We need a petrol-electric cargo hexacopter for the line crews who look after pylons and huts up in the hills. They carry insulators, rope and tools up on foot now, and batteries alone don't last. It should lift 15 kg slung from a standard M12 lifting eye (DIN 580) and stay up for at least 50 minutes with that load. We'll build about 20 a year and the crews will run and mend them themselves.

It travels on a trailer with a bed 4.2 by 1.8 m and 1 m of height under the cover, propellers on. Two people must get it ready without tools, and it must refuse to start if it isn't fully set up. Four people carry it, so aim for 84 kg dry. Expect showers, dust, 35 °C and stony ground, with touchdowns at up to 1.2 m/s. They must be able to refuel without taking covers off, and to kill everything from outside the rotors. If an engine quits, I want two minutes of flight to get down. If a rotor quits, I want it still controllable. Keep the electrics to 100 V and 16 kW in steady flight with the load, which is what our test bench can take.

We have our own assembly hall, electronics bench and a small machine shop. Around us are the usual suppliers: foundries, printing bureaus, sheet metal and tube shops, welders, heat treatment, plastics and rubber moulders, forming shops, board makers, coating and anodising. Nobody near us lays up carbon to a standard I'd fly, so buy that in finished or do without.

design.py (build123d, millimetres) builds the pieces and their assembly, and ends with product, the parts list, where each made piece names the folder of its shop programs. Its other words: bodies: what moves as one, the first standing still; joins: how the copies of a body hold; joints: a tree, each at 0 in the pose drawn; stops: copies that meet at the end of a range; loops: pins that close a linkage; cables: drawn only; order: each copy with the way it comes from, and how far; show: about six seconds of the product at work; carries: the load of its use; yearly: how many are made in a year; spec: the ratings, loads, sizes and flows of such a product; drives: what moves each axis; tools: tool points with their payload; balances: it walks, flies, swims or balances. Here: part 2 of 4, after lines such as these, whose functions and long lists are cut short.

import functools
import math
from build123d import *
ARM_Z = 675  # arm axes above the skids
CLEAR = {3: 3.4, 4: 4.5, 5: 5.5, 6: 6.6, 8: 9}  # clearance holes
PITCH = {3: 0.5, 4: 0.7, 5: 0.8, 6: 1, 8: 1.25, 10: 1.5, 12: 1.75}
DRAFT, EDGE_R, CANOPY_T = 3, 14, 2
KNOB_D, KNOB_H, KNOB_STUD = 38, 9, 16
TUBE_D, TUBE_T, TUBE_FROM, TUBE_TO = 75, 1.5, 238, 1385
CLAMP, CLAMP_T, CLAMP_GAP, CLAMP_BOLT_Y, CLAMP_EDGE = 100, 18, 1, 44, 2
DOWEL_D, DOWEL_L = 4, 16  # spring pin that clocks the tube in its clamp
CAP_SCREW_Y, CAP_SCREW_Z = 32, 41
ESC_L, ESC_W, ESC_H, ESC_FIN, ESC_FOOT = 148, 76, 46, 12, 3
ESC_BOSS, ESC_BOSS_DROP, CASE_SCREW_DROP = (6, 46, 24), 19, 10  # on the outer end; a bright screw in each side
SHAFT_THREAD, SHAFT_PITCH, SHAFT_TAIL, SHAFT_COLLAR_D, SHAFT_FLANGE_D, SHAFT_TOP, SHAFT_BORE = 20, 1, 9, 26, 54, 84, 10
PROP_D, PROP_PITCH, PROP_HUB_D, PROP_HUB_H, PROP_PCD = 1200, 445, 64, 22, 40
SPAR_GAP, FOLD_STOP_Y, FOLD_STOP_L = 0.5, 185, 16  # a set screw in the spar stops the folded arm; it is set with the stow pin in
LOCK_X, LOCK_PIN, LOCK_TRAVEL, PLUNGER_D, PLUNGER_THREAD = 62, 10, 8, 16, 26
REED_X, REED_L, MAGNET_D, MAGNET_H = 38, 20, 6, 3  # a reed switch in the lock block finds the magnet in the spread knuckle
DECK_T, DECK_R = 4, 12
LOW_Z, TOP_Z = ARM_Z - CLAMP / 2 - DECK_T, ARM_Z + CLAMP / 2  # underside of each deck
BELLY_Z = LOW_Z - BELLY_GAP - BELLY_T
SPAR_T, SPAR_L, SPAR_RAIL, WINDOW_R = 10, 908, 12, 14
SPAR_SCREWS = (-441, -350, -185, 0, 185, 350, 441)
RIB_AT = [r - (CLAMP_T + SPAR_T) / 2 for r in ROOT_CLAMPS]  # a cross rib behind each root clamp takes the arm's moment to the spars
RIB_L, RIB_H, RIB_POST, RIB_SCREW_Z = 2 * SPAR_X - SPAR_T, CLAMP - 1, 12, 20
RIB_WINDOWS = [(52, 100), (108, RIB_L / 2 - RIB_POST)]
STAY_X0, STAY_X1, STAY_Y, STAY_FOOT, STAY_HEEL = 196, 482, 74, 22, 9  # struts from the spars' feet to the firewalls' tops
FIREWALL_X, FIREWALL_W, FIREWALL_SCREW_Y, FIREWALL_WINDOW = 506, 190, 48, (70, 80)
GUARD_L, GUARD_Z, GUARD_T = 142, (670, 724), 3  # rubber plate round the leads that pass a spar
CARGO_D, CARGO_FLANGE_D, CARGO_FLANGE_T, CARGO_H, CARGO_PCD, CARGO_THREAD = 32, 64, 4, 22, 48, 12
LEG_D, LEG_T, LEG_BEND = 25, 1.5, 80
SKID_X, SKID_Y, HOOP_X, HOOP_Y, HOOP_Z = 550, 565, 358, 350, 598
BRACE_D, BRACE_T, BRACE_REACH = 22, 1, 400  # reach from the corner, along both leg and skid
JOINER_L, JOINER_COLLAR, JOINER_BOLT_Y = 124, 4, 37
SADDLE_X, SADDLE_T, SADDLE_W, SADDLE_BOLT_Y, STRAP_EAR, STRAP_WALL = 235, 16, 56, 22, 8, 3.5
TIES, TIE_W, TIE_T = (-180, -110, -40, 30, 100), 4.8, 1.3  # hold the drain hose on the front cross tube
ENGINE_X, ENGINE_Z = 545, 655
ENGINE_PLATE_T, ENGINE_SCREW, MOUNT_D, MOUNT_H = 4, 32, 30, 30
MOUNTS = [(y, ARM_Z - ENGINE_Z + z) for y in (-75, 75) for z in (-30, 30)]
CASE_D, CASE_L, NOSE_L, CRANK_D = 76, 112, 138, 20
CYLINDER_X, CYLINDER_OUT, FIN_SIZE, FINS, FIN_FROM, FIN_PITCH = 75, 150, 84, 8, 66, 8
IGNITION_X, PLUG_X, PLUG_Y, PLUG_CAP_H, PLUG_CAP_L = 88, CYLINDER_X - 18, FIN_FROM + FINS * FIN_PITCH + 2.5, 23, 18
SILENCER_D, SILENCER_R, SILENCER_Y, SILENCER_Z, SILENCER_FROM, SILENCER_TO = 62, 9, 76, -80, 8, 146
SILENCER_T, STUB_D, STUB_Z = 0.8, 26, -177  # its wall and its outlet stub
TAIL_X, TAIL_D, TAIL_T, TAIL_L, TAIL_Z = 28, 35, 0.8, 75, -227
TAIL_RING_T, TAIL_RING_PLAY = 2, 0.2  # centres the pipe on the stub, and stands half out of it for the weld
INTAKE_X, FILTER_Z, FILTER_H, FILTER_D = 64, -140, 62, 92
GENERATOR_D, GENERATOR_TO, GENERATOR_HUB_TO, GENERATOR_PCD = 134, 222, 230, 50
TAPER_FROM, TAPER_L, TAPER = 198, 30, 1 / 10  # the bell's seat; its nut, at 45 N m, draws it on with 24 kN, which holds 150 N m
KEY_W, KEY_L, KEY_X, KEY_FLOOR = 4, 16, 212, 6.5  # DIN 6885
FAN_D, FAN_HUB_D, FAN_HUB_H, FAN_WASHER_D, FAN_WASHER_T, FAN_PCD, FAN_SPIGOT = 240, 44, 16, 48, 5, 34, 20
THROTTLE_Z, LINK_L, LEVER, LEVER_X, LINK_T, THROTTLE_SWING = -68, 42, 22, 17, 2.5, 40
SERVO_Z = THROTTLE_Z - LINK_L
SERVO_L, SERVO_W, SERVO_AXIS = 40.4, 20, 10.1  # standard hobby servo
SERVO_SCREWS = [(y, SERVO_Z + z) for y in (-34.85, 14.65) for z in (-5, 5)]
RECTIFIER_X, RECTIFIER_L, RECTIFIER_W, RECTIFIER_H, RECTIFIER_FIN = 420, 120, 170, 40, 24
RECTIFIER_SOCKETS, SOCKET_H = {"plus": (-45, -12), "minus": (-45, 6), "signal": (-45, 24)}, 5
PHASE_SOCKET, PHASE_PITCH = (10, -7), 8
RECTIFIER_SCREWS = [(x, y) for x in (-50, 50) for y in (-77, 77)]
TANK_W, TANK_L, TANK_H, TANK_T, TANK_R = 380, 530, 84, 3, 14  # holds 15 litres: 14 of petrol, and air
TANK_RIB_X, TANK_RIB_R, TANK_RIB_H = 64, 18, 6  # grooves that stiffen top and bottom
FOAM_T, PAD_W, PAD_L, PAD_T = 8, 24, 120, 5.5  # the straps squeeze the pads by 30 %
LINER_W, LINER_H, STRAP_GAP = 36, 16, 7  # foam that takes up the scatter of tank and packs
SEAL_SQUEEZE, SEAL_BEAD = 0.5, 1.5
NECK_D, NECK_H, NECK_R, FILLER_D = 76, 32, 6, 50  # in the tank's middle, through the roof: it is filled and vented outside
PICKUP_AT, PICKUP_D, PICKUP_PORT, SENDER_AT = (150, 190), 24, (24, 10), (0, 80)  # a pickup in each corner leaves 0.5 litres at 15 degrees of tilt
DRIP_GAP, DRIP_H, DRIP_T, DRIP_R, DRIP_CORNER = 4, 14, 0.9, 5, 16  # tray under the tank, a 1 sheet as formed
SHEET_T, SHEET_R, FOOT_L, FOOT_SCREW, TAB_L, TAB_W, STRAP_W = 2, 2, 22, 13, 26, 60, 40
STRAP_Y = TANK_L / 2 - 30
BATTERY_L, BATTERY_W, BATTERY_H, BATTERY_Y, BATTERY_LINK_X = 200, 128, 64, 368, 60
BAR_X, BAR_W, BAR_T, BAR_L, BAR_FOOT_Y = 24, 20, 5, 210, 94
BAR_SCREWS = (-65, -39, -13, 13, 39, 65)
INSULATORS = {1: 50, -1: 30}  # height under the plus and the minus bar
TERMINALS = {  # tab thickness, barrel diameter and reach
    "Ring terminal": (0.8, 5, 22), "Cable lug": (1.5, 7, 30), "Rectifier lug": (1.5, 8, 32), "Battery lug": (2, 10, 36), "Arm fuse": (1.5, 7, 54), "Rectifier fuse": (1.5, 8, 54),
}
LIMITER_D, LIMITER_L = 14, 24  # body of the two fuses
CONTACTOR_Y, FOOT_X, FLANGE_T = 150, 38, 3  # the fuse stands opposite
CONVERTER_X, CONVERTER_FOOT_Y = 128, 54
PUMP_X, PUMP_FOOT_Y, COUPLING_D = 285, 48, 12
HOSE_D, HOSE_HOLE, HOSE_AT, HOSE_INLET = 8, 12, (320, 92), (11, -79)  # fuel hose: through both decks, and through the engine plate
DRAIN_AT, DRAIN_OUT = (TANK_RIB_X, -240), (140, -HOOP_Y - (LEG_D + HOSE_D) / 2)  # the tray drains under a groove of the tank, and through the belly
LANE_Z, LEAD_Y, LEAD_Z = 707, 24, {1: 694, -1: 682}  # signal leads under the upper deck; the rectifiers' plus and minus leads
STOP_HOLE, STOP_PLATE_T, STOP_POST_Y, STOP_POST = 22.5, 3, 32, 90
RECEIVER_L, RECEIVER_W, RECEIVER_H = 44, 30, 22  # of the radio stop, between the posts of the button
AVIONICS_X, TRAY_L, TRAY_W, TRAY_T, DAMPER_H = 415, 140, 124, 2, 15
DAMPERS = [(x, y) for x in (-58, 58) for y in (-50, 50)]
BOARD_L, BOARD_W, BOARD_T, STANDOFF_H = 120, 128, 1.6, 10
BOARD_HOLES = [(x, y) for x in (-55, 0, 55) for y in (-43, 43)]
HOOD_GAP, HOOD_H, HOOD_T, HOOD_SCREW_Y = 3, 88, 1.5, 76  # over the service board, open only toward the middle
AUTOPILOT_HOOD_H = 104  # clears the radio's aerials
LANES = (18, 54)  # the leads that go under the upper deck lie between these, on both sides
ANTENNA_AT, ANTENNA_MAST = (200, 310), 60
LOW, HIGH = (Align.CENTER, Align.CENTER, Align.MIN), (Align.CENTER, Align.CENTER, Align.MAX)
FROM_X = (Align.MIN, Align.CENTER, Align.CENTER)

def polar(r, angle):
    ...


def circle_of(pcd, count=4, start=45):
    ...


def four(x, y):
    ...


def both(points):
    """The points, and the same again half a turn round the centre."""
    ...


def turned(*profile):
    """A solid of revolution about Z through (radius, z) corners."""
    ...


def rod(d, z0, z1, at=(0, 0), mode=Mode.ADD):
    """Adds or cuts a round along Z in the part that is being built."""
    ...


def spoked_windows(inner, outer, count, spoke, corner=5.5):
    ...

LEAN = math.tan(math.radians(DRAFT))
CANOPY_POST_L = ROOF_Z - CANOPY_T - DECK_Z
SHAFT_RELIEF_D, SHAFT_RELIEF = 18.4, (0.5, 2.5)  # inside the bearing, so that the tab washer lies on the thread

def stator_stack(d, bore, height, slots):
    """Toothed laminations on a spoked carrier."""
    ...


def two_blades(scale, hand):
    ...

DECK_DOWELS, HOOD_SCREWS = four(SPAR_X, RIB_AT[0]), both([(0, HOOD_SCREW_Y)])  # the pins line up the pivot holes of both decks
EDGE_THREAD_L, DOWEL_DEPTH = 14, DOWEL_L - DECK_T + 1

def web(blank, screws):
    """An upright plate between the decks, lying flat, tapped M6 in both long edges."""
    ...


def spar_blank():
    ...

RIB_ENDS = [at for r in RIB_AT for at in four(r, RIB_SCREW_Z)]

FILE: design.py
def make_spar():
    with BuildPart() as spar:
        add(web(spar_blank(), SPAR_SCREWS))
        with Locations(*RIB_ENDS):
            Hole(CLEAR[6] / 2)
        with Locations(*both([(FOLD_STOP_Y, 0)])):
            Hole(3)
        r, tip = DOWEL_D / 2, DOWEL_DEPTH + 0.3 * DOWEL_D
        with Locations(*four(RIB_AT[0], CLAMP / 2)):
            add(turned((0, -tip), (r, -DOWEL_DEPTH), (r, DOWEL_DEPTH), (0, tip)), rotation=(90, 0, 0), mode=Mode.SUBTRACT)
    return spar.part


def rib_blank():
    with BuildSketch() as blank:
        Rectangle(RIB_L, RIB_H)
        Circle(TUBE_D / 2 + 2, mode=Mode.SUBTRACT)
        for start, end in RIB_WINDOWS:
            with Locations(*both([((start + end) / 2, 0)])):
                RectangleRounded(end - start, RIB_H - 2 * SPAR_RAIL, 10, mode=Mode.SUBTRACT)
    return blank.sketch


def make_cross_rib():
    """Screwed to its clamp, and tapped M6 through both end posts for the spars."""
    with BuildPart() as rib:
        extrude(rib_blank(), SPAR_T / 2, both=True)
        with Locations(*four(CAP_SCREW_Y, CAP_SCREW_Z)):
            Hole(CLEAR[4] / 2)
        for side in (1, -1):
            with Locations(Plane((side * RIB_L / 2, 0, 0), x_dir=(0, 1, 0), z_dir=(side, 0, 0))):
                with Locations(*both([(RIB_SCREW_Z, 0)])):
                    Hole(3, RIB_POST + 1)
    return rib.part


STAY_REACH = (STAY_X1 - STAY_X0) / 2


def stay_blank():
    x, y = STAY_REACH + STAY_FOOT / 2, CLAMP / 2
    with BuildSketch() as blank:
        Polygon(*both([(x, y - STAY_HEEL), (x, y), (x - STAY_FOOT, y)]), align=None)
    return blank.sketch


def make_engine_stay():
    """Tapped M6 through each foot."""
    with BuildPart() as stay:
        extrude(stay_blank(), SPAR_T / 2, both=True)
        with Locations(Plane.XZ):
            with Locations(*both([(STAY_REACH, 0)])):
                Hole(3)
    return stay.part


def make_cable_guard():
    """Lies in the spar's plane; the plugs are pushed through its slots."""
    with BuildPart() as guard:
        with BuildSketch():
            with Locations((0, sum(GUARD_Z) / 2 - ARM_Z)):
                RectangleRounded(GUARD_L, GUARD_Z[1] - GUARD_Z[0], 4)
            with Locations((0, LANE_Z - ARM_Z)):
                with GridLocations(sum(LANES), 0, 2, 1):
                    SlotCenterToCenter(LANES[1] - LANES[0], 5.2, mode=Mode.SUBTRACT)
            with Locations((LEAD_Y, sum(LEAD_Z.values()) / 2 - ARM_Z)):
                SlotCenterToCenter(LEAD_Z[1] - LEAD_Z[-1], 7.2, rotation=90, mode=Mode.SUBTRACT)
        extrude(amount=GUARD_T)
    return guard.part


def firewall_blank():
    with BuildSketch() as blank:
        Rectangle(FIREWALL_W, CLAMP)
        RectangleRounded(*FIREWALL_WINDOW, WINDOW_R, mode=Mode.SUBTRACT)
        with Locations(*[(y, z + ENGINE_Z - ARM_Z) for y, z in MOUNTS]):
            Circle(CLEAR[8] / 2, mode=Mode.SUBTRACT)
    return blank.sketch


def make_firewall():
    return web(firewall_blank(), (-FIREWALL_SCREW_Y, FIREWALL_SCREW_Y))


CARGO_DROP = round(LOW_Z + DECK_T - BELLY_Z)  # ends flush with the belly


def make_cargo_socket():
    with BuildPart() as socket:
        rod(CARGO_D, -CARGO_DROP, CARGO_H - CARGO_DROP)
        chamfer(socket.edges().filter_by(GeomType.CIRCLE), 1)
        rod(CARGO_FLANGE_D, 0, CARGO_FLANGE_T)
        Hole(CARGO_THREAD / 2)  # takes an M12 lifting eye, DIN 580
        with Locations(*circle_of(CARGO_PCD, 4, 0)):
            Hole(CLEAR[4] / 2)
    return socket.part


# ======== Landing gear

SKID_Z = LEG_D / 2
HOOP_PATH = [
    Vector(-SKID_X, -JOINER_COLLAR / 2, SKID_Z), Vector(-SKID_X, -SKID_Y, SKID_Z), Vector(-HOOP_X, -HOOP_Y, HOOP_Z),
    Vector(HOOP_X, -HOOP_Y, HOOP_Z), Vector(SKID_X, -SKID_Y, SKID_Z), Vector(SKID_X, -JOINER_COLLAR / 2, SKID_Z),
]
CORNER_ANGLE = (HOOP_PATH[0] - HOOP_PATH[1]).get_angle(HOOP_PATH[2] - HOOP_PATH[1])
BRACE_L = 2 * BRACE_REACH * math.sin(math.radians(CORNER_ANGLE / 2))
BRACE_CUT, BRACE_VENT = round(BRACE_L) + 4, 3  # as sawn; vent for welding
BRACE_LEAN = CORNER_ANGLE / 2  # of leg and skid, from square to the brace


def make_hoop():
    """Two half skids, two legs and the cross tube, from one length."""
    with BuildPart() as hoop:
        with BuildLine() as path:
            FilletPolyline(*HOOP_PATH, radius=LEG_BEND)
        with BuildSketch(Plane(HOOP_PATH[0], z_dir=(0, -1, 0))):
            Circle(LEG_D / 2)
            Circle(LEG_D / 2 - LEG_T, mode=Mode.SUBTRACT)
        sweep(path=path.line)
        with Locations(Plane.YZ):
            with Locations((-JOINER_BOLT_Y, SKID_Z)):
                Hole(CLEAR[5] / 2)
    return hoop.part


def make_brace():
    """Along x, coped at both ends; the corner that it spans lies toward +z."""
    with BuildPart() as brace:
        with BuildSketch(Plane.YZ):
            Circle(BRACE_D / 2)
            Circle(BRACE_D / 2 - BRACE_T, mode=Mode.SUBTRACT)
        extrude(amount=BRACE_CUT / 2, both=True)
        for end in (1, -1):
            with Locations((end * BRACE_L / 2, 0, 0)):
                Cylinder(LEG_D / 2, 100, rotation=(0, -end * BRACE_LEAN, 0), mode=Mode.SUBTRACT)
        with Locations((0, 0, -BRACE_D / 2)):
            Cylinder(BRACE_VENT / 2, BRACE_D / 2, mode=Mode.SUBTRACT)
    return brace.part


JOINER_D, JOINER_COLLAR_D = LEG_D - 2 * LEG_T - 0.3, LEG_D - 0.2


def make_skid_joiner():
    with BuildPart() as joiner:
        Cylinder(JOINER_D / 2, JOINER_L)
        chamfer(joiner.edges().filter_by(GeomType.CIRCLE), 1)
        Cylinder(JOINER_COLLAR_D / 2, JOINER_COLLAR)
        with Locations(Plane.YZ):
            with Locations((0, JOINER_BOLT_Y), (0, -JOINER_BOLT_Y)):
                Hole(CLEAR[5] / 2)
    return joiner.part


def saddle_profile():
    with BuildSketch() as profile:
        with Locations((0, CLAMP_GAP / 2)):
            Rectangle(SADDLE_W, LOW_Z - HOOP_Z - CLAMP_GAP / 2, align=(Align.CENTER, Align.MIN))
        Circle(LEG_D / 2, mode=Mode.SUBTRACT)
    return profile.sketch


def leg_cap_profile():
    with BuildSketch() as profile:
        Rectangle(SADDLE_W, 2 * STRAP_EAR + CLAMP_GAP)
        Circle(LEG_D / 2 + STRAP_WALL)
        fillet([v for v in profile.vertices() if abs(v.X) < LEG_D and abs(v.Y) > 1], 3.2)
        split(bisect_by=Plane.XZ.offset(-CLAMP_GAP / 2), keep=Keep.BOTTOM)
        Circle(LEG_D / 2, mode=Mode.SUBTRACT)
    return profile.sketch


def leg_clamp(profile, bolt_hole):
    with BuildPart() as half:
        extrude(Plane.YZ * profile, SADDLE_T / 2, both=True)
        with Locations((0, SADDLE_BOLT_Y), (0, -SADDLE_BOLT_Y)):
            Hole(bolt_hole / 2)
    return half.part


def make_leg_saddle():
    return leg_clamp(saddle_profile(), 6)


def make_leg_cap():
    return leg_clamp(leg_cap_profile(), CLEAR[6])


def make_cable_tie():
    """Round the cross tube and the hose before it; along z."""
    with BuildPart() as tie:
        for grow, mode in ((TIE_T, Mode.ADD), (0, Mode.SUBTRACT)):
            tube, hose, apart = LEG_D / 2 + grow, HOSE_D / 2 + grow, (LEG_D + HOSE_D) / 2
            angle = math.degrees(math.acos((tube - hose) / apart))
            (ax, ay), (bx, by) = polar(tube, angle), polar(hose, angle)
            with BuildSketch():
                with BuildLine():
                    ThreePointArc((-ax, ay), (tube, 0), (-ax, -ay))
                    Line((-ax, -ay), (-apart - bx, -by))
                    ThreePointArc((-apart - bx, -by), (-apart - hose, 0), (-apart - bx, by))
                    Line((-apart - bx, by), (-ax, ay))
                make_face()
            extrude(amount=TIE_W / 2, both=True, mode=mode)
        with Locations((LEG_D / 2 + TIE_T / 2, 0)):
            Box(6, 8, TIE_W + 3, align=FROM_X)
    return tie.part


# ======== Generator sets: x along the crankshaft


def along_x(d, x0, x1, y=0, z=0, mode=Mode.ADD):
    """Adds or cuts a round along X in the part that is being built."""
    with Locations(Plane.YZ.offset(x0)):
        with Locations((y, z)):
            Cylinder(d / 2, x1 - x0, align=LOW, mode=mode)


def engine_plate_blank():
    top, low, foot = MOUNTS[1][1] + 18, MOUNTS[0][1] - 18, SERVO_Z - 17
    side = MOUNTS[-1][0] + 18
    with BuildSketch() as blank:
        Polygon((side, top), (-side, top), (-side, low), (-44, -48), (-44, foot), (24, foot), (44, -48), (side, low), align=None)
        fillet(blank.vertices(), 8)
        with Locations((0, 16)):
            RectangleRounded(44, 84, 8, mode=Mode.SUBTRACT)
        with Locations(*MOUNTS):
            Circle(CLEAR[8] / 2, mode=Mode.SUBTRACT)
        with Locations(*four(ENGINE_SCREW, ENGINE_SCREW)):
            Circle(CLEAR[6] / 2, mode=Mode.SUBTRACT)
        with Locations(HOSE_INLET):
            Circle(HOSE_HOLE / 2, mode=Mode.SUBTRACT)
        with Locations((SERVO_AXIS - SERVO_L / 2, SERVO_Z)):
            RectangleRounded(SERVO_L + 0.6, SERVO_W + 0.6, 1, mode=Mode.SUBTRACT)
    return blank.sketch


def make_engine_plate():
    with BuildPart() as plate:
        extrude(engine_plate_blank(), ENGINE_PLATE_T)
        with Locations(*SERVO_SCREWS):
            Hole(1.5)
    return plate.part


def make_hose_grommet():
    with BuildPart() as grommet:
        rod(HOSE_HOLE + 1.4, -2.5, 0)  # retaining bead
        rod(HOSE_HOLE, 0, DECK_T)
        rod(HOSE_HOLE + 5, DECK_T, DECK_T + 2.5)
        Hole(HOSE_D / 2)
    return grommet.part


def make_engine_mount():
    with BuildPart() as mount:
        Cylinder(MOUNT_D / 2, MOUNT_H, align=LOW)
        rod(8, 0, 9, mode=Mode.SUBTRACT)
        rod(8, MOUNT_H - 9, MOUNT_H, mode=Mode.SUBTRACT)
    return mount.part


def head_rim():
    with BuildSketch() as rim:
        RectangleRounded(FIN_SIZE - 8, FIN_SIZE - 8, 21)
        RectangleRounded(FIN_SIZE - 16, FIN_SIZE - 16, 17, mode=Mode.SUBTRACT)
    return rim.sketch


def make_crankcase():
    """With both finned cylinders and the carburettor."""
    with BuildPart() as case:
        with BuildSketch(Plane.YZ):
            RectangleRounded(2 * ENGINE_SCREW + 18, 2 * ENGINE_SCREW + 18, 9)
        extrude(amount=14)
        along_x(CASE_D, 0, CASE_L)
        along_x(46, CASE_L, NOSE_L)
        along_x(GENERATOR_PCD + 16, NOSE_L - 12, NOSE_L)
        for side in (1, -1):
            axis = Plane((CYLINDER_X, 0, 0), x_dir=(1, 0, 0), z_dir=(0, side, 0))
            with BuildSketch(axis):
                RectangleRounded(66, 66, 12)
            extrude(amount=50)
            with BuildSketch(axis):
                Circle(28)
            extrude(amount=FIN_FROM + FINS * FIN_PITCH + 2)
            for k in range(FINS + 1):
                with BuildSketch(axis.offset(FIN_FROM + k * FIN_PITCH)):
                    RectangleRounded(FIN_SIZE - 2 * abs(k - 6), FIN_SIZE - 2 * abs(k - 6), 20)
                extrude(amount=2.5)
            with BuildSketch(axis.offset(FIN_FROM + FINS * FIN_PITCH)):  # head fins
                with GridLocations(0, 9, 1, 8):
                    Rectangle(FIN_SIZE, 3)
                RectangleRounded(FIN_SIZE - 10, FIN_SIZE - 10, 22, mode=Mode.INTERSECT)
                add(head_rim())
                with Locations((PLUG_X - CYLINDER_X, 0)):
                    Circle(13, mode=Mode.SUBTRACT)
            extrude(amount=CYLINDER_OUT - FIN_FROM - FINS * FIN_PITCH)
            with Locations((CYLINDER_X, side * SILENCER_Y, 0)):
                Box(44, 26, 44, align=HIGH)  # exhaust port
        with Locations((IGNITION_X, 0, 0)):
            Box(48, 34, CASE_D / 2, align=LOW)
        rod(32, FILTER_Z, 0, (INTAKE_X, 0))
        with Locations((INTAKE_X, 0, THROTTLE_Z)):
            Box(40, 34, 34)
        along_x(COUPLING_D, INTAKE_X - 32, INTAKE_X - 20, *HOSE_INLET)  # fuel inlet
        along_x(6.1, LEVER_X, INTAKE_X + 12, 0, THROTTLE_Z, Mode.SUBTRACT)
        along_x(CRANK_D + 0.1, 20, NOSE_L, mode=Mode.SUBTRACT)
        for y, z in four(ENGINE_SCREW, ENGINE_SCREW):
            along_x(6, 0, 14, y, z, Mode.SUBTRACT)
        for y, z in circle_of(GENERATOR_PCD):
            along_x(5, NOSE_L - 12, NOSE_L, y, z, Mode.SUBTRACT)
    return case.part


SPIGOT_END = GENERATOR_HUB_TO + FAN_HUB_H + FAN_WASHER_T + 0.5  # the nut bears here, steel on steel
CRANK_END = SPIGOT_END + 16


def crank_taper(mode):
    with Locations(Plane.YZ.offset(TAPER_FROM)):
        Cone(CRANK_D / 2, (CRANK_D - TAPER * TAPER_L) / 2, TAPER_L, align=LOW, mode=mode)


def make_key():
    with BuildPart() as key:
        with BuildSketch():
            SlotOverall(KEY_L, KEY_W)
        extrude(amount=KEY_W)
    return key.part


def make_crankshaft():
    with BuildPart() as crank:
        along_x(CRANK_D, 20.1, TAPER_FROM)
        crank_taper(Mode.ADD)
        along_x(10, TAPER_FROM, CRANK_END)
        with Locations((KEY_X, 0, KEY_FLOOR)):
            add(make_key(), mode=Mode.SUBTRACT)
    return crank.part


def silencer_can(side, wall=0):
    """With a wall, the room inside it."""
    with BuildPart() as can:
        along_x(SILENCER_D - 2 * wall, SILENCER_FROM + wall, SILENCER_TO - wall, side * SILENCER_Y, SILENCER_Z)
        fillet(can.edges().filter_by(GeomType.CIRCLE), SILENCER_R - wall)
    return can.part


def make_silencer(side):
    with BuildPart() as silencer:
        add(silencer_can(side))
        with Locations((CYLINDER_X - 20, side * (SILENCER_Y + SILENCER_D / 2), SILENCER_Z)):
            Cylinder(4, 5, rotation=(90, 0, 0))  # plug of the pressure tap
        with Locations((CYLINDER_X, side * SILENCER_Y, -44)):
            Box(56, 30, 4, align=HIGH)
            Box(40, 22, 16, align=HIGH)
        rod(STUB_D, STUB_Z, SILENCER_Z, (TAIL_X, side * SILENCER_Y))
        add(silencer_can(side, SILENCER_T), mode=Mode.SUBTRACT)
        rod(STUB_D - 2 * SILENCER_T, STUB_Z, SILENCER_Z, (TAIL_X, side * SILENCER_Y), Mode.SUBTRACT)
    return silencer.part


def make_tail_pipe():
    with BuildPart() as pipe:
        Cylinder(TAIL_D / 2, TAIL_L, align=LOW)
        Hole(TAIL_D / 2 - TAIL_T)
    return pipe.part


def make_tail_pipe_ring():
    with BuildPart() as ring:
        Cylinder((TAIL_D - TAIL_RING_PLAY) / 2 - TAIL_T, TAIL_RING_T, align=LOW)
        Hole((STUB_D + TAIL_RING_PLAY) / 2)
    return ring.part


def make_air_filter():
    with BuildPart() as element:
        with BuildSketch(Plane.XY.offset(-5)):
            Circle(FILTER_D / 2 - 2)
        extrude(amount=10 - FILTER_H, taper=9)
    return element.part


def make_filter_cage():
    """Both bright end plates and the bars between them."""
    with BuildPart() as cage:
        rod(FILTER_D, -5, 0)
        rod(FILTER_D - 12, -FILTER_H, 5 - FILTER_H)
        fillet(cage.edges().filter_by(GeomType.CIRCLE), 2)
        with Locations((0, 0, -FILTER_H / 2)):
            with PolarLocations(FILTER_D / 2 - 5.1, 4):
                Box(1.6, 3, FILTER_H - 6, rotation=(0, 9, 0))
    return cage.part


def make_plug_cap():
    with BuildPart() as cap:
        Cylinder(9, PLUG_CAP_H + 7, align=LOW)
        chamfer(cap.edges().group_by(Axis.Z)[-1], 3)
        along_x(9, -PLUG_CAP_L, 0, 0, PLUG_CAP_H)
    return cap.part


def make_ignition():
    with BuildPart() as box:
        Box(62, 34, 14, align=LOW)
        fillet(box.edges().filter_by(Axis.Z), 4)
    return box.part


def make_throttle():
    with BuildPart() as throttle:
        with BuildSketch(Plane.YZ.offset(LEVER_X)):
            with Locations((-LEVER / 2, 0)):
                SlotCenterToCenter(LEVER, 9)
        extrude(amount=-5)
        along_x(6, LEVER_X, INTAKE_X + 11.9)
        along_x(3, 0, LEVER_X, -LEVER, mode=Mode.SUBTRACT)
    return throttle.part


def make_servo_case():
    middle = SERVO_AXIS - SERVO_L / 2
    with BuildPart() as case:
        with BuildSketch(Plane.YZ.offset(-26.7)):
            with Locations((middle, 0)):
                RectangleRounded(SERVO_L, SERVO_W, 1)
        extrude(amount=36.7)
        with BuildSketch(Plane.YZ):
            with Locations((middle, 0)):
                RectangleRounded(54.5, SERVO_W, 1.6)
            with Locations(*[(y, z - SERVO_Z) for y, z in SERVO_SCREWS]):
                Circle(1.7, mode=Mode.SUBTRACT)
        extrude(amount=2.5)
        along_x(13, 10, 11.6)
        along_x(6, 4, 11.6, mode=Mode.SUBTRACT)
    return case.part


def make_servo_horn():
    with BuildPart() as horn:
        with BuildSketch(Plane.YZ.offset(LEVER_X)):
            with Locations((-LEVER / 2, 0)):
                SlotCenterToCenter(LEVER, 9)
        extrude(amount=-5)
        along_x(5.9, 4.1, LEVER_X)
        along_x(3, 0, LEVER_X, -LEVER, mode=Mode.SUBTRACT)
    return horn.part


def make_throttle_link():
    with BuildPart() as link:
        with BuildSketch():
            SlotCenterToCenter(LINK_L, 10)
            with GridLocations(LINK_L, 0, 2, 1):
                Circle(2.1, mode=Mode.SUBTRACT)
        extrude(amount=LINK_T)
    return link.part


def make_link_pin():
    """Shoulder screw; its shoulder seats on z = 0."""
    with BuildPart() as pin:
        rod(3, -4.5, 0)
        rod(4, 0, 3)
        rod(7, 3, 6)
        with BuildSketch(Plane.XY.offset(6)):
            RegularPolygon(1, 6, major_radius=False)
        extrude(amount=-2, mode=Mode.SUBTRACT)
    return pin.part


GENERATOR_STATOR_D, GENERATOR_STACK, GENERATOR_SLOTS, GENERATOR_FOOT = 120, 44, 24, 8


def make_generator_stator():
    """Along z from the crankcase nose."""
    with BuildPart() as stator:
        with Locations((0, 0, GENERATOR_FOOT + 4)):
            add(stator_stack(GENERATOR_STATOR_D, 64, GENERATOR_STACK, GENERATOR_SLOTS))
        rod(70, 0, GENERATOR_FOOT + 5)
        rod(64, GENERATOR_FOOT, GENERATOR_FOOT + 5, mode=Mode.SUBTRACT)
        Hole(CRANK_D / 2 + 2)
        with Locations(*circle_of(GENERATOR_PCD)):
            Hole(CLEAR[5] / 2)
    return stator.part


FAN_SCREWS, FAN_THREAD_L = circle_of(FAN_PCD, 6, 0), 12


def make_generator_bell():
    """The flywheel: its hub has the taper, a spigot that reaches through the fan, and the fan's six threads."""
    with BuildPart() as bell:
        along_x(GENERATOR_D, NOSE_L + 2, GENERATOR_TO)
        chamfer(bell.edges().group_by(Axis.X)[-1], 4)
        along_x(GENERATOR_STATOR_D + 2, NOSE_L, GENERATOR_TO - 8, mode=Mode.SUBTRACT)
        along_x(FAN_HUB_D, TAPER_FROM, GENERATOR_HUB_TO)
        along_x(FAN_SPIGOT, GENERATOR_HUB_TO, SPIGOT_END)
        extrude(Plane.YZ.offset(TAPER_FROM) * spoked_windows(28, 54, 6, 10), GENERATOR_HUB_TO - TAPER_FROM, mode=Mode.SUBTRACT)
        crank_taper(Mode.SUBTRACT)
        along_x(CRANK_D - TAPER * TAPER_L, TAPER_FROM, GENERATOR_HUB_TO, mode=Mode.SUBTRACT)  # room to draw it on
        along_x(10.5, TAPER_FROM, SPIGOT_END, mode=Mode.SUBTRACT)
        with Locations((TAPER_FROM, 0, KEY_FLOOR)):
            Box(TAPER_L, KEY_W + 0.02, KEY_W + 0.3, align=(Align.MIN, Align.CENTER, Align.MIN), mode=Mode.SUBTRACT)
        for y, z in FAN_SCREWS:
            along_x(4, GENERATOR_HUB_TO - FAN_THREAD_L, GENERATOR_HUB_TO, y, z, Mode.SUBTRACT)
        with Locations(Plane.YZ.offset(GENERATOR_TO - 22)):
            with PolarLocations(GENERATOR_D / 2, 4):
                Cylinder(3, 6, rotation=(0, 90, 0), mode=Mode.SUBTRACT)  # sockets of the rim's screws
    return bell.part


def make_fan():
    with BuildPart() as fan:
        Cylinder(FAN_HUB_D / 2, FAN_HUB_H)
        add(two_blades(FAN_D / PROP_D, 1), rotation=(0, 0, 90))
        Hole(FAN_SPIGOT / 2 + 0.05)
        with Locations(*FAN_SCREWS):
            Hole(2.1)
    return fan.part


def make_fan_washer():
    with BuildPart() as washer:
        with BuildSketch():
            Circle(FAN_WASHER_D / 2)
            Circle(FAN_SPIGOT / 2 + 0.25, mode=Mode.SUBTRACT)
            with Locations(*FAN_SCREWS):
                Circle(CLEAR[5] / 2, mode=Mode.SUBTRACT)
        extrude(amount=FAN_WASHER_T)
    return washer.part


def make_rectifier():
    with BuildPart() as case:
        Box(RECTIFIER_L, RECTIFIER_W, RECTIFIER_H, align=LOW)
        fillet(case.edges().filter_by(Axis.Z), 5)
        with GridLocations(0, 11, 1, 13):
            Box(RECTIFIER_L, 2.5, RECTIFIER_FIN, align=HIGH)
        for at in RECTIFIER_SCREWS:
            rod(5, 0, 12, at, Mode.SUBTRACT)
        for at in RECTIFIER_SOCKETS.values():
            rod(14, RECTIFIER_H, RECTIFIER_H + SOCKET_H, at)
        with Locations((*PHASE_SOCKET, RECTIFIER_H)):
            Box(14, 3 * PHASE_PITCH + 6, SOCKET_H, align=LOW)
    return case.part


# ======== Tank and batteries


def tank_body(wall=0):
    with BuildPart() as body:
        Box(TANK_W - 2 * wall, TANK_L - 2 * wall, TANK_H - 2 * wall)
        fillet(body.edges(), TANK_R - wall)
        with Locations(Plane.XZ):
            with Locations(*four(TANK_RIB_X, TANK_H / 2 + TANK_RIB_R - TANK_RIB_H)):
                Cylinder(TANK_RIB_R + wall, TANK_L + 2, mode=Mode.SUBTRACT)
        rod(NECK_D - 2 * wall, 0, TANK_H / 2 + NECK_H - wall)
        foot, mouth = body.edges().filter_by(lambda edge: edge.is_closed).sort_by(Axis.Z)
        fillet(mouth, NECK_R - wall)
        fillet(foot, NECK_R + wall)
    return body.part


PICKUPS = four(*PICKUP_AT)


def make_fuel_tank():
    with BuildPart() as tank:
        add(tank_body())
        add(tank_body(TANK_T), mode=Mode.SUBTRACT)
        rod(FILLER_D, 0, TANK_H, mode=Mode.SUBTRACT)
        for at in (*PICKUPS, SENDER_AT):
            rod(PICKUP_D, 0, TANK_H, at, Mode.SUBTRACT)
    return tank.part


def expanding_plug(d, head, height):
    """Adds a head, and the rubber sleeve, 3 thick, that a screw spreads in and under the tank's wall."""
    rod(head, 0, height)
    rod(d + 2 * SEAL_SQUEEZE, -TANK_T, 0)
    rod(d + 2 * SEAL_BEAD, -10, -TANK_T)


def make_filler_cap():
    with BuildPart() as cap:
        expanding_plug(FILLER_D, FILLER_D + 12, 4)
        rod(FILLER_D - 6, 4, 9)
        with Locations((0, 0, 9)):
            Box(FILLER_D - 10, 7, 7, align=LOW)
    return cap.part


def make_pickup():
    """The fine mesh on its dip tube passes petrol and, once wet, no air; so all four share one line."""
    (reach, z), foot = PICKUP_PORT, TANK_T + 1 - TANK_H
    with BuildPart() as pickup:
        expanding_plug(PICKUP_D, PICKUP_D + 12, 3)
        rod(8, foot, 0)
        rod(PICKUP_D - 2, foot, foot + 6)
        rod(18, 3, z + COUPLING_D / 2 + 0.5)
        with PolarLocations(reach / 2 + 2, 2, 180, 180):
            with Locations((0, 0, z)):
                Cylinder(COUPLING_D / 2, reach - 4, rotation=(0, 90, 0))
    return pickup.part


def make_level_sender():
    with BuildPart() as sender:
        expanding_plug(PICKUP_D, PICKUP_D + 12, 8)
        rod(10, TANK_T + 3 - TANK_H, 0)
    return sender.part


def drip_body(wall=0, past=0):
    """From the rim toward the floor; with a wall, the room inside it, which runs past the rim."""
    grow = past * LEAN - wall
    with BuildPart() as body:
        with BuildSketch(Plane.XY.offset(-past)):
            RectangleRounded(TANK_W + 2 * (DRIP_GAP + grow), TANK_L + 2 * (DRIP_GAP + grow), DRIP_CORNER + grow)
        extrude(amount=DRIP_H - wall + past, taper=DRAFT)
        fillet(body.edges().group_by(Axis.Z)[-1], DRIP_R - wall)
    return body.part


def make_drip_tray():
    """Shuts the tank off from the bus bars under it. As it lies on its tool, bottom upward."""
    with BuildPart() as tray:
        add(drip_body())
        add(drip_body(DRIP_T, 1), mode=Mode.SUBTRACT)
        with Locations((DRAIN_AT[0], -DRAIN_AT[1])):
            Hole(HOSE_HOLE / 2)
    return tray.part


def make_pad():
    with BuildPart() as pad:
        with BuildSketch():
            RectangleRounded(PAD_W, PAD_L, 5)
        extrude(amount=FOAM_T)
    return pad.part


def make_liner():
    with BuildPart() as liner:
        with BuildSketch():
            RectangleRounded(LINER_W, LINER_H, 2)
        extrude(amount=FOAM_T)
    return liner.part


def hat(width, height, reach, tabs):
    """A strap over something width wide and height high, with two feet; tabs hook over its ends, reach from the middle."""
    t, r, x = SHEET_T, SHEET_R, width / 2
    with BuildPart() as strap:
        with BuildSketch(Plane.XZ) as section:
            Polygon((0, height), (x, height), (x, 0), (x + t + FOOT_L, 0), (x + t + FOOT_L, t), (x + t, t), (x + t, height + t), (0, height + t), align=None)
            corner = lambda *places: [v for v in section.vertices() if any(math.dist((v.X, v.Y), p) < 0.01 for p in places)]
            fillet(corner((x, height), (x + t, t)), r)
            fillet(corner((x, 0), (x + t, height + t)), r + t)
            mirror(about=Plane.YZ)
        extrude(amount=STRAP_W / 2, both=True)
        for side in tabs:
            y = side * reach
            with BuildSketch(Plane.YZ) as section:
                Polygon((0, height), (y, height), (y, height - TAB_L), (y + side * t, height - TAB_L), (y + side * t, height + t), (0, height + t), align=None)
                fillet(corner((y, height)), r)
                fillet(corner((y + side * t, height + t)), r + t)
            extrude(amount=TAB_W / 2, both=True)
        with Locations(*both([(x + t + FOOT_SCREW, 0)])):
            Hole(CLEAR[5] / 2)  # M4, with play for the bends
    return strap.part

TANK_STRAP = (TANK_W + 2 * STRAP_GAP, PAD_T + DRIP_T + TANK_H, TANK_L / 2 + STRAP_GAP - STRAP_Y, (1,))
BATTERY_CAGE = (BATTERY_L + 2 * STRAP_GAP, PAD_T + BATTERY_H, BATTERY_W / 2 + STRAP_GAP, (1, -1))


def make_tank_strap():
    return hat(*TANK_STRAP)


def make_battery_cage():
    return hat(*BATTERY_CAGE)


def make_battery():
    with BuildPart() as pack:
        Box(BATTERY_L, BATTERY_W, BATTERY_H, align=LOW)
        fillet(pack.edges(), 5)
        with Locations((-BATTERY_L / 2, 42, 44)):
            Box(16, 28, 14)  # keyed power socket
        with Locations(*[(side * BATTERY_LINK_X, BATTERY_W / 2, 44) for side in (1, -1)]):
            Box(12, 6, 8)  # two data sockets in parallel
    return pack.part


# ======== Electrics


def bus_bar_blank():
    with BuildSketch() as blank:
        RectangleRounded(BAR_W, BAR_L, 4)
        with Locations(*both([(0, BAR_FOOT_Y)])):
            Circle(CLEAR[6] / 2, mode=Mode.SUBTRACT)
    return blank.sketch


def make_bus_bar():
    with BuildPart() as bar:
        extrude(bus_bar_blank(), BAR_T)
        with Locations(*[(0, y) for y in BAR_SCREWS]):
            Hole(2.5)
    return bar.part


TERMINAL_WASHER_T = 1.2


def terminal_axis(piece):
    """Height of its wire over the tab's underside."""
    return (LIMITER_D if "fuse" in piece else TERMINALS[piece][1]) / 2


def make_terminal(piece):
    """A tab for M5 and a crimp barrel; a fuse has its link between them."""
    (t, barrel, reach), z, neck = TERMINALS[piece], terminal_axis(piece), 14
    with BuildPart() as terminal:
        with BuildSketch():
            with Locations((neck / 2, 0)):
                SlotCenterToCenter(neck, max(barrel + 4, 10))
            Circle(2.65, mode=Mode.SUBTRACT)
        extrude(amount=t)
        along_x(barrel, neck, reach, 0, z)
        if "fuse" in piece:
            along_x(LIMITER_D, neck, neck + LIMITER_L, 0, z)
    return terminal.part


def standoff(flats, height, thread, depth):
    with BuildPart() as post:
        with BuildSketch():
            RegularPolygon(flats / 2, 6, major_radius=False)
        extrude(amount=height)
        rod(thread, 0, depth, mode=Mode.SUBTRACT)
        rod(thread, height - depth, height, mode=Mode.SUBTRACT)
    return post.part


def stud_post(d, height, thread, stud, depth, sides=0):
    """A spacer or rubber damper with a stud below and a tapped hole above."""
    with BuildPart() as post:
        with BuildSketch():
            RegularPolygon(d / 2, sides, major_radius=False) if sides else Circle(d / 2)
        extrude(amount=height)
        rod(thread, -stud, 0)
        rod(thread, height - depth, height, mode=Mode.SUBTRACT)
    return post.part


def footed(length, width, pitch):
    """The mounting flange of a bought unit, with two holes along x."""
    with BuildSketch() as flange:
        RectangleRounded(length, width, 6)
        with GridLocations(2 * pitch, 0, 2, 1):
            Circle(CLEAR[4] / 2, mode=Mode.SUBTRACT)
    return flange.sketch


def make_contactor():
    with BuildPart() as contactor:
        extrude(footed(2 * FOOT_X + 14, 30, FOOT_X), FLANGE_T)
        rod(56, 0, 36)
        for x in (-14, 14):
            rod(12, 36, 46, (x, 0))
        with Locations((-28, 0, 26)):
            Box(10, 14, 10)  # coil plug
    return contactor.part


def make_fuse():
    with BuildPart() as holder:
        extrude(footed(2 * FOOT_X + 14, 30, FOOT_X), FLANGE_T)
        Box(60, 36, 26, align=LOW)
        for x in (-20, 20):
            rod(12, 26, 38, (x, 0))
    return holder.part


def make_converter():
    with BuildPart() as converter:
        extrude(footed(2 * CONVERTER_FOOT_Y + 14, 44, CONVERTER_FOOT_Y), FLANGE_T)
        Box(92, 56, 26, align=LOW)
        with Locations((0, 0, 26)):
            with GridLocations(8, 0, 11, 1):
                Box(4, 56, 6, align=HIGH, mode=Mode.SUBTRACT)
        for x in (-30, 30):
            rod(12, 20, 30, (x, 0))  # 12 V sockets
    return converter.part


def make_fuel_pump():
    with BuildPart() as pump:
        extrude(footed(2 * PUMP_FOOT_Y + 14, 26, PUMP_FOOT_Y), FLANGE_T)
        Box(60, 20, 12, align=LOW)
        along_x(34, -36, 36, 0, 24)
        for x in (-22, 22):
            rod(COUPLING_D, 24, 54, (x, 0))  # hose couplings
    return pump.part


def make_avionics_tray():
    with BuildPart() as tray:
        with BuildSketch():
            RectangleRounded(TRAY_L, TRAY_W, 12)
            with Locations(*DAMPERS):
                Circle(CLEAR[4] / 2, mode=Mode.SUBTRACT)
            SlotOverall(90, 14, mode=Mode.SUBTRACT)
        extrude(amount=TRAY_T)
    return tray.part


def make_autopilot():
    with BuildPart() as autopilot:
        Box(94, 44, 17, align=LOW)
        fillet(autopilot.edges().filter_by(Axis.Z), 4)
        with Locations((14, 0, 17)):
            Box(38, 38, 14, align=LOW)  # damped inertial units
        with Locations((-27, 0, 17)):
            with GridLocations(11, 18, 3, 2):
                Box(5, 12, 5, align=HIGH, mode=Mode.SUBTRACT)  # keyed sockets
    return autopilot.part


def make_radio():
    with BuildPart() as radio:
        Box(80, 40, 20, align=LOW)
        fillet(radio.edges().filter_by(Axis.Z), 3)
        for x in (-28, 28):
            rod(8, 20, 80, (x, 0))  # aerials
    return radio.part


def make_antenna():
    with BuildPart() as antenna:
        Cylinder(30, 18, align=LOW)
        fillet(antenna.edges().group_by(Axis.Z)[-1], 8)
        rod(6, -9, 0)
    return antenna.part


def make_service_board():
    with BuildPart() as board:
        with BuildSketch():
            Rectangle(BOARD_L, BOARD_W)
            with Locations(*BOARD_HOLES):
                Circle(1.6, mode=Mode.SUBTRACT)
        extrude(amount=BOARD_T)
    return board.part


def rain_hood(length, width, height):
    """Keeps off the rain and oil mist that come in at the engine's arch. Origin on the deck, under the middle of what it covers."""
    length, width = length + 2 * HOOD_GAP, width + 2 * HOOD_GAP
    with BuildPart() as hood:
        Box(length + 2 * HOOD_T, width + 2 * HOOD_T, height, align=LOW)
        fillet(hood.edges().filter_by(lambda edge: edge.center().Z > 1 and edge.center().X < length / 2), HOOD_GAP + HOOD_T)
        with BuildSketch():
            SlotCenterToCenter(2 * HOOD_SCREW_Y, 14, rotation=90)
        extrude(amount=FLANGE_T)
        with BuildPart(mode=Mode.SUBTRACT) as room:
            with Locations((-length / 2, 0, -height)):
                Box(2 * length, width, 2 * height - HOOD_T, align=(Align.MIN, Align.CENTER, Align.MIN))
            fillet(room.edges(), HOOD_GAP)
        with Locations(*HOOD_SCREWS):
            Hole(CLEAR[4] / 2)
    return hood.part


def make_board_hood():
    return rain_hood(BOARD_L, BOARD_W, HOOD_H)


def make_autopilot_hood():
    return rain_hood(TRAY_L, TRAY_W, AUTOPILOT_HOOD_H)


def make_stop_receiver():
    with BuildPart() as receiver:
        Box(RECEIVER_W, RECEIVER_L, RECEIVER_H, align=LOW)
        fillet(receiver.edges().filter_by(Axis.Z), 3)
        rod(5, RECEIVER_H, RECEIVER_H + 18, (8, 0))  # aerial
    return receiver.part


def make_stop_plate():
    with BuildPart() as plate:
        with BuildSketch():
            RectangleRounded(36, 2 * STOP_POST_Y + 16, 8)
            Circle(STOP_HOLE / 2, mode=Mode.SUBTRACT)  # IEC 60947-5-1, 22 mm
            with Locations(*both([(0, STOP_POST_Y)])):
                Circle(CLEAR[6] / 2, mode=Mode.SUBTRACT)
        extrude(amount=STOP_PLATE_T)
    return plate.part


def make_stop_body():
    with BuildPart() as body:
        rod(29.5, 0, 11)
        rod(22, -13, 0)
        rod(18.3, 4, 11, mode=Mode.SUBTRACT)
    return body.part


def make_stop_head():
    with BuildPart() as head:
        rod(40, 20, 39)
        fillet(head.edges().group_by(Axis.Z)[-1], 9.5)
        rod(18, 4, 20)
    return head.part


def make_stop_nut():
    with BuildPart() as nut:
        Cylinder(14.5, 6, align=HIGH)
        Hole(11)
    return nut.part


def make_stop_contacts():
    with BuildPart() as contacts:
        with Locations((0, 0, -13)):
            Box(29.5, 29.5, 6, align=HIGH)
            Box(38, 20, 34, align=HIGH)
    return contacts.part


# ======== Standard parts


def make_screw(standard, d, length):
    head, height, key = {
        "ISO4762": {3: (5.5, 3, 2.5), 4: (7, 4, 3), 5: (8.5, 5, 4), 6: (10, 6, 5), 8: (13, 8, 6)},
        "ISO7380": {3: (5.7, 1.65, 2), 4: (7.6, 2.2, 2.5), 5: (9.5, 2.75, 3), 6: (10.5, 3.3, 4), 8: (14, 4.4, 5)},
    }[standard][d]
    crown = [(head / 2, 0.9 * height), (0.45 * head, height)] if standard == "ISO4762" else [(head / 2, 0.15 * height), (0.4 * head, 0.65 * height), (0.23 * head, height)]
    with BuildPart() as screw:
        add(turned((0, -length), (0.4 * d, -length), (d / 2, 0.1 * d - length), (d / 2, 0), (head / 2, 0), *crown, (0, height)))
        with BuildSketch(Plane.XY.offset(height)):
            RegularPolygon(key / 2, 6, major_radius=False)
        extrude(amount=-0.55 * height, mode=Mode.SUBTRACT)
    return screw.part


def make_nut(d):
    flats, hexagon, height = {5: (8, 4.7, 6.2), 6: (10, 3, 3), 10: (16, 8.4, 11.4)}[d]
    with BuildPart() as nut:
        with BuildSketch():
            RegularPolygon(flats / 2, 6, major_radius=False)
        extrude(amount=hexagon)
        Cylinder(0.45 * flats, height, align=LOW)
        Hole(d / 2)
    return nut.part


def make_set_screw():
    with BuildPart() as screw:
        Cylinder(3, FOLD_STOP_L, align=HIGH)
        chamfer(screw.edges().group_by(Axis.Z)[0], 0.6)
        with BuildSketch():
            RegularPolygon(1.5, 6, major_radius=False)
        extrude(amount=-3.5, mode=Mode.SUBTRACT)
    return screw.part


def make_magnet():
    with BuildPart() as magnet:
        Cylinder(MAGNET_D / 2, MAGNET_H, align=LOW)
    return magnet.part


def make_ring(bore, d, height):
    with BuildPart() as ring:
        Cylinder(d / 2, height, align=LOW)
        Hole(bore / 2)
    return ring.part


def make_spring_pin():
    """As it sits in its hole."""
    with BuildPart() as pin:
        Cylinder(DOWEL_D / 2, DOWEL_L, align=LOW)
        chamfer(pin.edges().filter_by(GeomType.CIRCLE), 0.5)
        Hole(DOWEL_D / 2 - 0.8)
        Box(DOWEL_D, 0.5, DOWEL_L, align=(Align.MIN, Align.CENTER, Align.MIN), mode=Mode.SUBTRACT)
    return pin.part


# ======== The pieces


def made(material, finish, **more):
    return {"material": material, "finish": finish, **more}


def bought(name, material, finish, grams, **more):
    return {"bought": name, "material": material, "finish": finish, "grams": grams, **more}


def thread(d, start, end, male=False, pitch=None):
    return {"male": male, "d": d, "pitch": pitch or PITCH[d], "from": list(start), "to": list(end)}


def thread_z(d, z0, z1, at=(0, 0), **more):
    return thread(d, (*at, z0), (*at, z1), **more)


def thread_x(d, x0, x1, at=(0, 0), **more):
    return thread(d, (x0, *at), (x1, *at), **more)


def tapped_ends(d, length, depth):
    return [thread_z(d, 0, depth), thread_z(d, length, length - depth)]


AL, AL_HARD, BLACK, BRIGHT, MATT = "aluminium 6061-T6", "aluminium 7075-T6", "black anodised", "aluminium", "#232426 plastic"
MOTOR_KIT = "frameless outrunner motor kit 135 x 24, 36 slots 42 poles, 35 KV, 100 V, 14 N m, 21 N m peak, with Hall sensors"
ENGINE = "opposed twin two-stroke petrol engine 150 cc, 11 kW at 7000 rpm, with ignition, stainless silencers and air filter"
GENERATOR = "brushless outrunner motor-generator 134 x 82, three-phase, 100 V 10 kW, 15 N m, 22 N m peak"
SERVO = "hobby servo standard 60 g, digital, 180 deg, 2 N m, 12 V, 2.5 A at stall, aluminium horn"
PLUNGER = "index plunger M16x1.5, pin 10, travel 8, no rest position, with reed switch for the pin's position"
STOW_PLUNGER = "index plunger M16x1.5, pin 10, travel 8, with rest position"
STOP = "latching mushroom stop switch for a 22 mm hole, two break contacts 10 A"
SCREWS = {  # all go in with medium threadlocker, but the terminal screws and the skid bolts
    "Clamp bolt": ("ISO4762", 6, 65), "Plate screw": ("ISO7380", 5, 12), "Motor screw": ("ISO4762", 6, 14), "Propeller screw": ("ISO4762", 6, 40), "Leg bolt": ("ISO4762", 6, 20),
    "Controller screw": ("ISO4762", 4, 40), "Cap screw": ("ISO4762", 4, 35), "Frame screw": ("ISO7380", 6, 14), "Lock block screw": ("ISO4762", 6, 40),
    "Pivot screw": ("ISO4762", 8, 16), "Belly screw": ("ISO7380", 4, 14), "Bay screw": ("ISO7380", 4, 16), "Unit screw": ("ISO7380", 4, 8), "Terminal screw": ("ISO4762", 5, 10),
    "Skid bolt": ("ISO4762", 5, 35), "Engine screw": ("ISO4762", 6, 16), "Stator screw": ("ISO4762", 5, 16), "Inner mount screw": ("ISO7380", 8, 18),
    "Outer mount screw": ("ISO7380", 8, 12), "Small screw": ("ISO4762", 3, 6), "Short screw": ("ISO7380", 4, 6),
    "Rectifier screw": ("ISO7380", 5, 8), "Rib screw": ("ISO4762", 4, 20), "Spar screw": ("ISO7380", 6, 20),
    "Pivot cap screw": ("ISO4762", 4, 30), "Fan screw": ("ISO7380", 4, 30), "Case screw": ("ISO7380", 5, 8),
}
PIECES = {
    "Canopy": made("ASA", MATT),
    "Belly tray": made("ASA", MATT),
    "Bay frame": made(AL, BRIGHT),
    "Canopy post": made(AL, BRIGHT, threads=tapped_ends(6, CANOPY_POST_L, 18)),
    "Canopy knob": made(AL_HARD, BLACK, threads=[thread_z(6, -2, -KNOB_STUD, male=True)]),
    "Arm tube": made(AL, "polished aluminium"),
    "Clamp cap": made(AL, BRIGHT),
    "Clamp seat": made(AL, BRIGHT),
    "Motor plate": made(AL, BRIGHT),
    "Controller plate": made(AL, BLACK),
    "End cap": made("PA12", "#2b2a2d plastic"),
    "Motor base": made(AL, BLACK),
    "Motor bell": made(AL, BLACK),
    "Motor shaft": made("alloy steel 42CrMo4", "blackened steel", threads=[thread_z(SHAFT_THREAD, SHAFT_RELIEF[0], -SHAFT_TAIL, male=True, pitch=SHAFT_PITCH)]),
    "Bearing spacer": made(AL_HARD, BRIGHT),
    "Propeller washer": made(AL, BLACK),
    "Knuckle": made(AL, BLACK),
    "Pivot pin": made("stainless steel 303", "stainless steel"),
    "Stop post": made(AL, BRIGHT),
    "Lock block": made(AL, BRIGHT),
    "Lower deck": made(AL_HARD, BLACK),
    "Upper deck": made(AL_HARD, BLACK),
    "Spar": made(AL, BLACK),
    "Cross rib": made(AL, BLACK),
    "Engine stay": made(AL, BLACK),
    "Firewall": made(AL, BRIGHT),
    "Cable guard": made("rubber NBR", "black rubber"),
    "Bung": made("foam", "black rubber"),
    "Stop plate": made(AL, BLACK),
    "Cargo socket": made(AL_HARD, BLACK),
    "Hoop": made("alloy steel 42CrMo4", "black paint"),
    "Brace": made("structural steel S355", "black paint"),
    "Skid joiner": made(AL_HARD, BLACK),
    "Leg saddle": made(AL, BRIGHT),
    "Leg cap": made(AL, BRIGHT),
    "Engine plate": made(AL, BLACK),
    "Throttle link": made("acetal (POM)", "black plastic"),
    "Fan washer": made(AL, BRIGHT),
    "Fuel tank": made("HDPE", "#1b1b1c plastic"),
    "Pad": made("foam", "black rubber"),
    "Liner": made("foam", "black rubber"),
    "Tank strap": made("aluminium 5052-H32", BLACK),
    "Battery cage": made("aluminium 5052-H32", BLACK),
    "Bus bar": made("copper", "tin"),
    "Avionics tray": made(AL, BLACK),
    "Service board": made("FR4", "green"),
    "Board hood": made("PA12", "#2b2a2d plastic"),
    "Autopilot hood": made("PA12", "#2b2a2d plastic"),
    "Drip tray": made("PET", "#1b1b1c plastic"),
    "Pivot cap": made(AL, BRIGHT),
    "Tail pipe": made("stainless steel 304", "black paint"),
    "Tail pipe ring": made("stainless steel 304", "black paint"),
    "Propeller CW": bought("carbon propeller 47 x 17.5 inch, one piece, clockwise", "carbon fibre", "#1d1e1f plastic", 430),
    "Propeller CCW": bought("carbon propeller 47 x 17.5 inch, one piece, anticlockwise", "carbon fibre", "#1d1e1f plastic", 430),
    "Stator stack": bought(MOTOR_KIT, "laminated silicon steel", "steel", 560),
    "Stator windings": bought(MOTOR_KIT, "copper", "copper", 380),
    "Magnet ring": bought(MOTOR_KIT, "steel ring with neodymium magnets", "#1c1c1e paint", 570),
    "Bearing inner ring": {"bought": "BEARING 6004"},
    "Bearing outer ring": {"bought": "BEARING 6004"},
    "Shaft nut": bought("bearing lock nut KM4, M20 x 1, DIN 981", "steel", "steel", 19, threads=[thread_z(SHAFT_THREAD, 0, 6, pitch=SHAFT_PITCH)]),
    "Tab washer": bought("tab washer MB4, DIN 5406", "steel", "steel", 3),
    "Wave washer": bought("wave spring washer for bearing 6004, 41.6 x 35 x 0.5, 75 N", "spring steel", "steel", 1.6, flexible=True),
    "Motor controller": bought("brushless motor controller 24S, 100 V 120 A, reversible in flight, with Hall sensor input, 12 V lamp output, keyed sockets, potted, IP67", "aluminium", "#1c1c1e paint", 560,
                               threads=[thread(5, (0, side * ESC_W / 2, -CASE_SCREW_DROP), (0, side * (ESC_W / 2 - 10), -CASE_SCREW_DROP)) for side in (1, -1)]),
    "Arm plug": bought("latching plug and socket, 2 poles 80 A and 4 signal poles", "PA6", "black plastic", 36),
    "Navigation lamp": bought("LED navigation lamp 12 V 1 W, 12 mm body", "PC", "white plastic", 8),
    "Red band": bought("heat-shrink marker band for 75 tube, 14 wide", "polyolefin", "#c8202c plastic", 2, flexible=True),
    "Grommet": bought("rubber grommet for a 20 mm hole, 17 bore, 1.5 mm panel", "rubber", "black rubber", 2),
    "Hose grommet": bought("push-in rubber grommet for a 12 mm hole, 8 bore, 4 mm panel", "rubber NBR", "black rubber", 1),
    "Drain grommet": bought("rubber drain bush for an 8 mm hose, snaps into a 12 mm hole in 1 mm sheet", "rubber NBR", "black rubber", 1),
    "Neck grommet": bought("rubber grommet for an 86 mm hole, 76 bore, 2 mm panel", "rubber NBR", "black rubber", 24),
    "Cable tie": bought("cable tie 4.8 x 200, nylon, 220 N", "PA6", "black plastic", 1, flexible=True),
    "Knob washer": bought("rubber washer 5 x 20 x 1.5", "rubber EPDM", "black rubber", 0.5),
    "Terminal washer": bought("conical spring washer DIN 6796 M5, 11 x 1.2", "spring steel", "zinc steel", 0.7),
    "Stop spacer": bought("hexagon spacer M6 x 90, aluminium", "aluminium", "aluminium", 19, threads=tapped_ends(6, STOP_POST, 14)),
    "Spring pin": bought("spring pin ISO 8752 4 x 16", "spring steel", "blackened steel", 1),
    "Pivot bush": bought("flanged composite bush 16 x 18 x 12, flange 24", "mild steel strip with sintered bronze and PTFE lining", "tin-plated steel", 6.3),
    "Plunger body": bought(PLUNGER, "zinc steel", "zinc steel", 42, threads=[thread_z(PLUNGER_D, -1, -PLUNGER_THREAD, male=True, pitch=1.5)]),
    "Plunger pin": bought(PLUNGER, "steel pin, blackened, with a pa6 knob", "black", 38),
    "Stow plunger body": bought(STOW_PLUNGER, "zinc steel", "zinc steel", 38, threads=[thread_z(PLUNGER_D, -1, -PLUNGER_THREAD, male=True, pitch=1.5)]),
    "Stow plunger pin": bought(STOW_PLUNGER, "steel pin, blackened, with a pa6 knob", "black", 38),
    "Reed switch": bought("reed switch M8 x 20, sealed, make contact 0.5 A", "brass", "nickel", 8, threads=[thread_z(8, -1, -REED_L, male=True)]),
    "Magnet": {"bought": "MAGNET 6x3"},
    "Fold stop": {"bought": f"ISO4026 M6x{FOLD_STOP_L}"},
    "Fold stop nut": {"bought": "ISO4035 M6"},
    "Belly spacer": bought("nylon spacer 5.3 x 16 x 7", "PA6", "black plastic", 1.4),
    "Crankcase": bought(ENGINE, "cast aluminium", "aluminium", 2800, threads=[
        *[thread_x(6, 0, 14, at) for at in four(ENGINE_SCREW, ENGINE_SCREW)], *[thread_x(5, NOSE_L, NOSE_L - 12, at) for at in circle_of(GENERATOR_PCD)]]),
    "Crankshaft": bought(ENGINE, "steel", "steel", 500, threads=[thread_x(10, GENERATOR_HUB_TO, CRANK_END, male=True)]),
    "Throttle": bought(ENGINE, "steel", "steel", 15, threads=[thread_x(3, LEVER_X, LEVER_X - 5, (-LEVER, 0))]),
    "Silencer one": bought(ENGINE, "stainless steel 304", "#d9d6d0 paint", 290),
    "Silencer two": bought(ENGINE, "stainless steel 304", "#d9d6d0 paint", 290),
    "Air filter": bought(ENGINE, "oiled foam", "#3a2018 plastic", 25),
    "Filter cage": bought(ENGINE, "aluminium", "aluminium", 70),
    "Plug cap": bought(ENGINE, "steel", "steel", 30),
    "Ignition": bought(ENGINE, "aluminium", "#8a2430 paint", 150),
    "Generator stator": bought(GENERATOR, "laminated silicon steel and copper", "copper", 1900),
    "Generator bell": bought(GENERATOR, "steel with neodymium magnets", "#1c1c1e paint", 1150,
                             threads=[thread_x(4, GENERATOR_HUB_TO, GENERATOR_HUB_TO - FAN_THREAD_L, at) for at in FAN_SCREWS]),
    "Key": bought("parallel key DIN6885 A 4 x 4 x 16, steel C45", "steel C45", "steel", 2),
    "Cooling fan": bought("two-blade cooling propeller 9.5 x 5 inch, six-bolt hub", "PA6-GF30", "black plastic", 42),
    "Engine mount": bought("rubber buffer mount 30 x 30 M8, two tapped holes", "rubber", "black rubber", 48, threads=tapped_ends(8, MOUNT_H, 9)),
    "Servo case": bought(SERVO, "pa6, glass-filled", "black plastic", 58),
    "Servo horn": bought(SERVO, "aluminium", "aluminium", 4, threads=[thread_x(3, LEVER_X, LEVER_X - 5, (-LEVER, 0))]),
    "Link pin": bought("shoulder screw 4 x 3, M3, 12.9", "steel", "blackened steel", 1.5, threads=[thread_z(3, 0, -4.5, male=True)]),
    "Rectifier": bought("active rectifier and starter controller 100 V 120 A, current limit set by CAN, finned case", "aluminium", "#1c1c1e paint", 900,
                        threads=[thread_z(5, 0, 12, at) for at in RECTIFIER_SCREWS]),
    "Filler cap": bought("expanding fuel cap for a 50 mm hole, with roll-over vent valve", "rubber NBR", "black plastic", 45),
    "Fuel pickup": bought("expanding fuel pickup for a 24 mm hole, with self-closing mesh foot and two self-sealing couplings for 8 mm hose", "rubber NBR", "brass", 40),
    "Level sender": bought("capacitive fuel level sender 5 V 0.05 W, expanding plug for a 24 mm hole", "rubber NBR", "aluminium", 30),
    "Fuel pump": bought("electric fuel pump 12 V 6 W, with filter, anti-siphon valve and couplings for 8 mm hose", "steel", "zinc steel", 170),
    "Battery": bought("lithium polymer pack 12S 44.4 V 12 Ah 25C, with protection, thermistor, balancer, current sensor and isolated CAN", "lithium polymer", "#1e2024 plastic", 3050),
    "Tall insulator": bought("standoff insulator M6 x 50, glass polyester", "polyester", "#a02a1c plastic", 34, threads=tapped_ends(6, INSULATORS[1], 13)),
    "Short insulator": bought("standoff insulator M6 x 30, glass polyester", "polyester", "#a02a1c plastic", 22, threads=tapped_ends(6, INSULATORS[-1], 13)),
    "Ring terminal": bought("crimp ring terminal M5, 1.5 to 2.5 mm2", "tinned copper", "tin-plated steel", 1),
    "Cable lug": bought("crimp tube lug M5, 10 mm2", "tinned copper", "tin-plated steel", 5),
    "Rectifier lug": bought("crimp tube lug M5, 16 mm2", "tinned copper", "tin-plated steel", 8),
    "Battery lug": bought("crimp tube lug M5, 25 mm2", "tinned copper", "tin-plated steel", 12),
    "Arm fuse": bought("cable limiter fuse 150 V 80 A, M5 tab and crimp barrel 10 mm2", "tinned copper and ceramic", "tin-plated steel", 20),
    "Rectifier fuse": bought("cable limiter fuse 150 V 125 A, M5 tab and crimp barrel 16 mm2", "tinned copper and ceramic", "tin-plated steel", 24),
    "Contactor": bought("sealed DC contactor 150 V 250 A with precharge and auxiliary contact, coil 12 V 3 W", "PA6-GF30", "black plastic", 260),
    "Main fuse": bought("bolt-down fuse 150 V 200 A in a covered holder", "PA6-GF30", "grey plastic", 110),
    "Converter": bought("DC-DC converter 60-120 V to 12 V 10 A, with fused input leads and output diode, potted", "aluminium", "aluminium", 210),
    "Autopilot": bought("autopilot with three inertial units, barometer and compass, two supply inputs, 5 V 3 W", "ABS", "#e06a1c plastic", 75),
    "Radio": bought("telemetry and control radio 5 V 4 W, two aerials", "aluminium", "#1c1c1e paint", 90),
    "Stop receiver": bought("radio stop receiver 12 V 1 W, two latching break contacts 10 A, sealed, with hand-held transmitter", "ABS", "#d8b400 plastic", 45),
    "Antenna": bought("satellite receiver with antenna 5 V 0.5 W, M6 stud", "ABS", "white plastic", 50, threads=[thread_z(6, 0, -9, male=True)]),
    "Antenna mast": bought("hexagon spacer M6 x 60, aluminium", "aluminium", "aluminium", 12, threads=tapped_ends(6, ANTENNA_MAST, 14)),
    "Damper": bought("silicone gel damper 15 x 15 M4, 1 N/mm, stud and tapped hole", "silicone", "black rubber", 6, threads=[thread_z(4, 0, -6, male=True), thread_z(4, DAMPER_H, DAMPER_H - 5)]),
    "Board standoff": bought("hexagon standoff M3 x 10, male and female", "brass", "brass", 2, threads=[thread_z(3, 0, -6, male=True), thread_z(3, STANDOFF_H, STANDOFF_H - 8)]),
    "Stop button body": bought(STOP, "pa6", "black plastic", 14, threads=[thread_z(22, -13, -0.5, male=True, pitch=1.5)]),
    "Stop button head": bought(STOP, "pa6", "red plastic", 14),
    "Stop button nut": bought(STOP, "pa6", "grey plastic", 4, threads=[thread_z(22, -6, 0, pitch=1.5)]),
    "Stop button contacts": bought(STOP, "pa6", "grey plastic", 28),
    "Lock nut M5": {"bought": "ISO7040 M5"},
    "Fan nut": {"bought": "ISO7040 M10"},
    "Crank washer": {"bought": "ISO7089 M10"},
    **{name: {"bought": f"{standard} M{d}x{length}"} for name, (standard, d, length) in SCREWS.items()},
}
for name, piece in PIECES.items():
    if "bought" not in piece:
        piece["folder"] = name.lower().replace(" ", "_")


# ======== Where each copy stands, what it moves with, and when it goes on

PLACES, BODIES = {}, {"frame": []}
JOINS, JOINTS, STOPS, LOOPS, DRIVES, CABLES, ORDER = [], [], [], [], [], [], []
UP, DOWN, OUT, IN = (0, 0, 1), (0, 0, -1), (1, 0, 0), (-1, 0, 0)
FLIP, Z_TO_X = Rot(180, 0, 0), Location(Plane.YZ)


def point(frame, p=(0, 0, 0)):
    return [round(v, 4) for v in (frame * Pos(*p)).position]


def heading(frame, way):
    return [round(b - a, 4) for a, b in zip(point(frame), point(frame, way))]


def put(piece, place, body="frame"):
    PLACES.setdefault(piece, []).append(place)
    name = f"{piece}-{len(PLACES[piece])}"
    BODIES.setdefault(body, []).append(name)
    return name


def step(steps, names, way, travel):
    steps.append({"put": list(names), "from": list(way), "travel": travel})
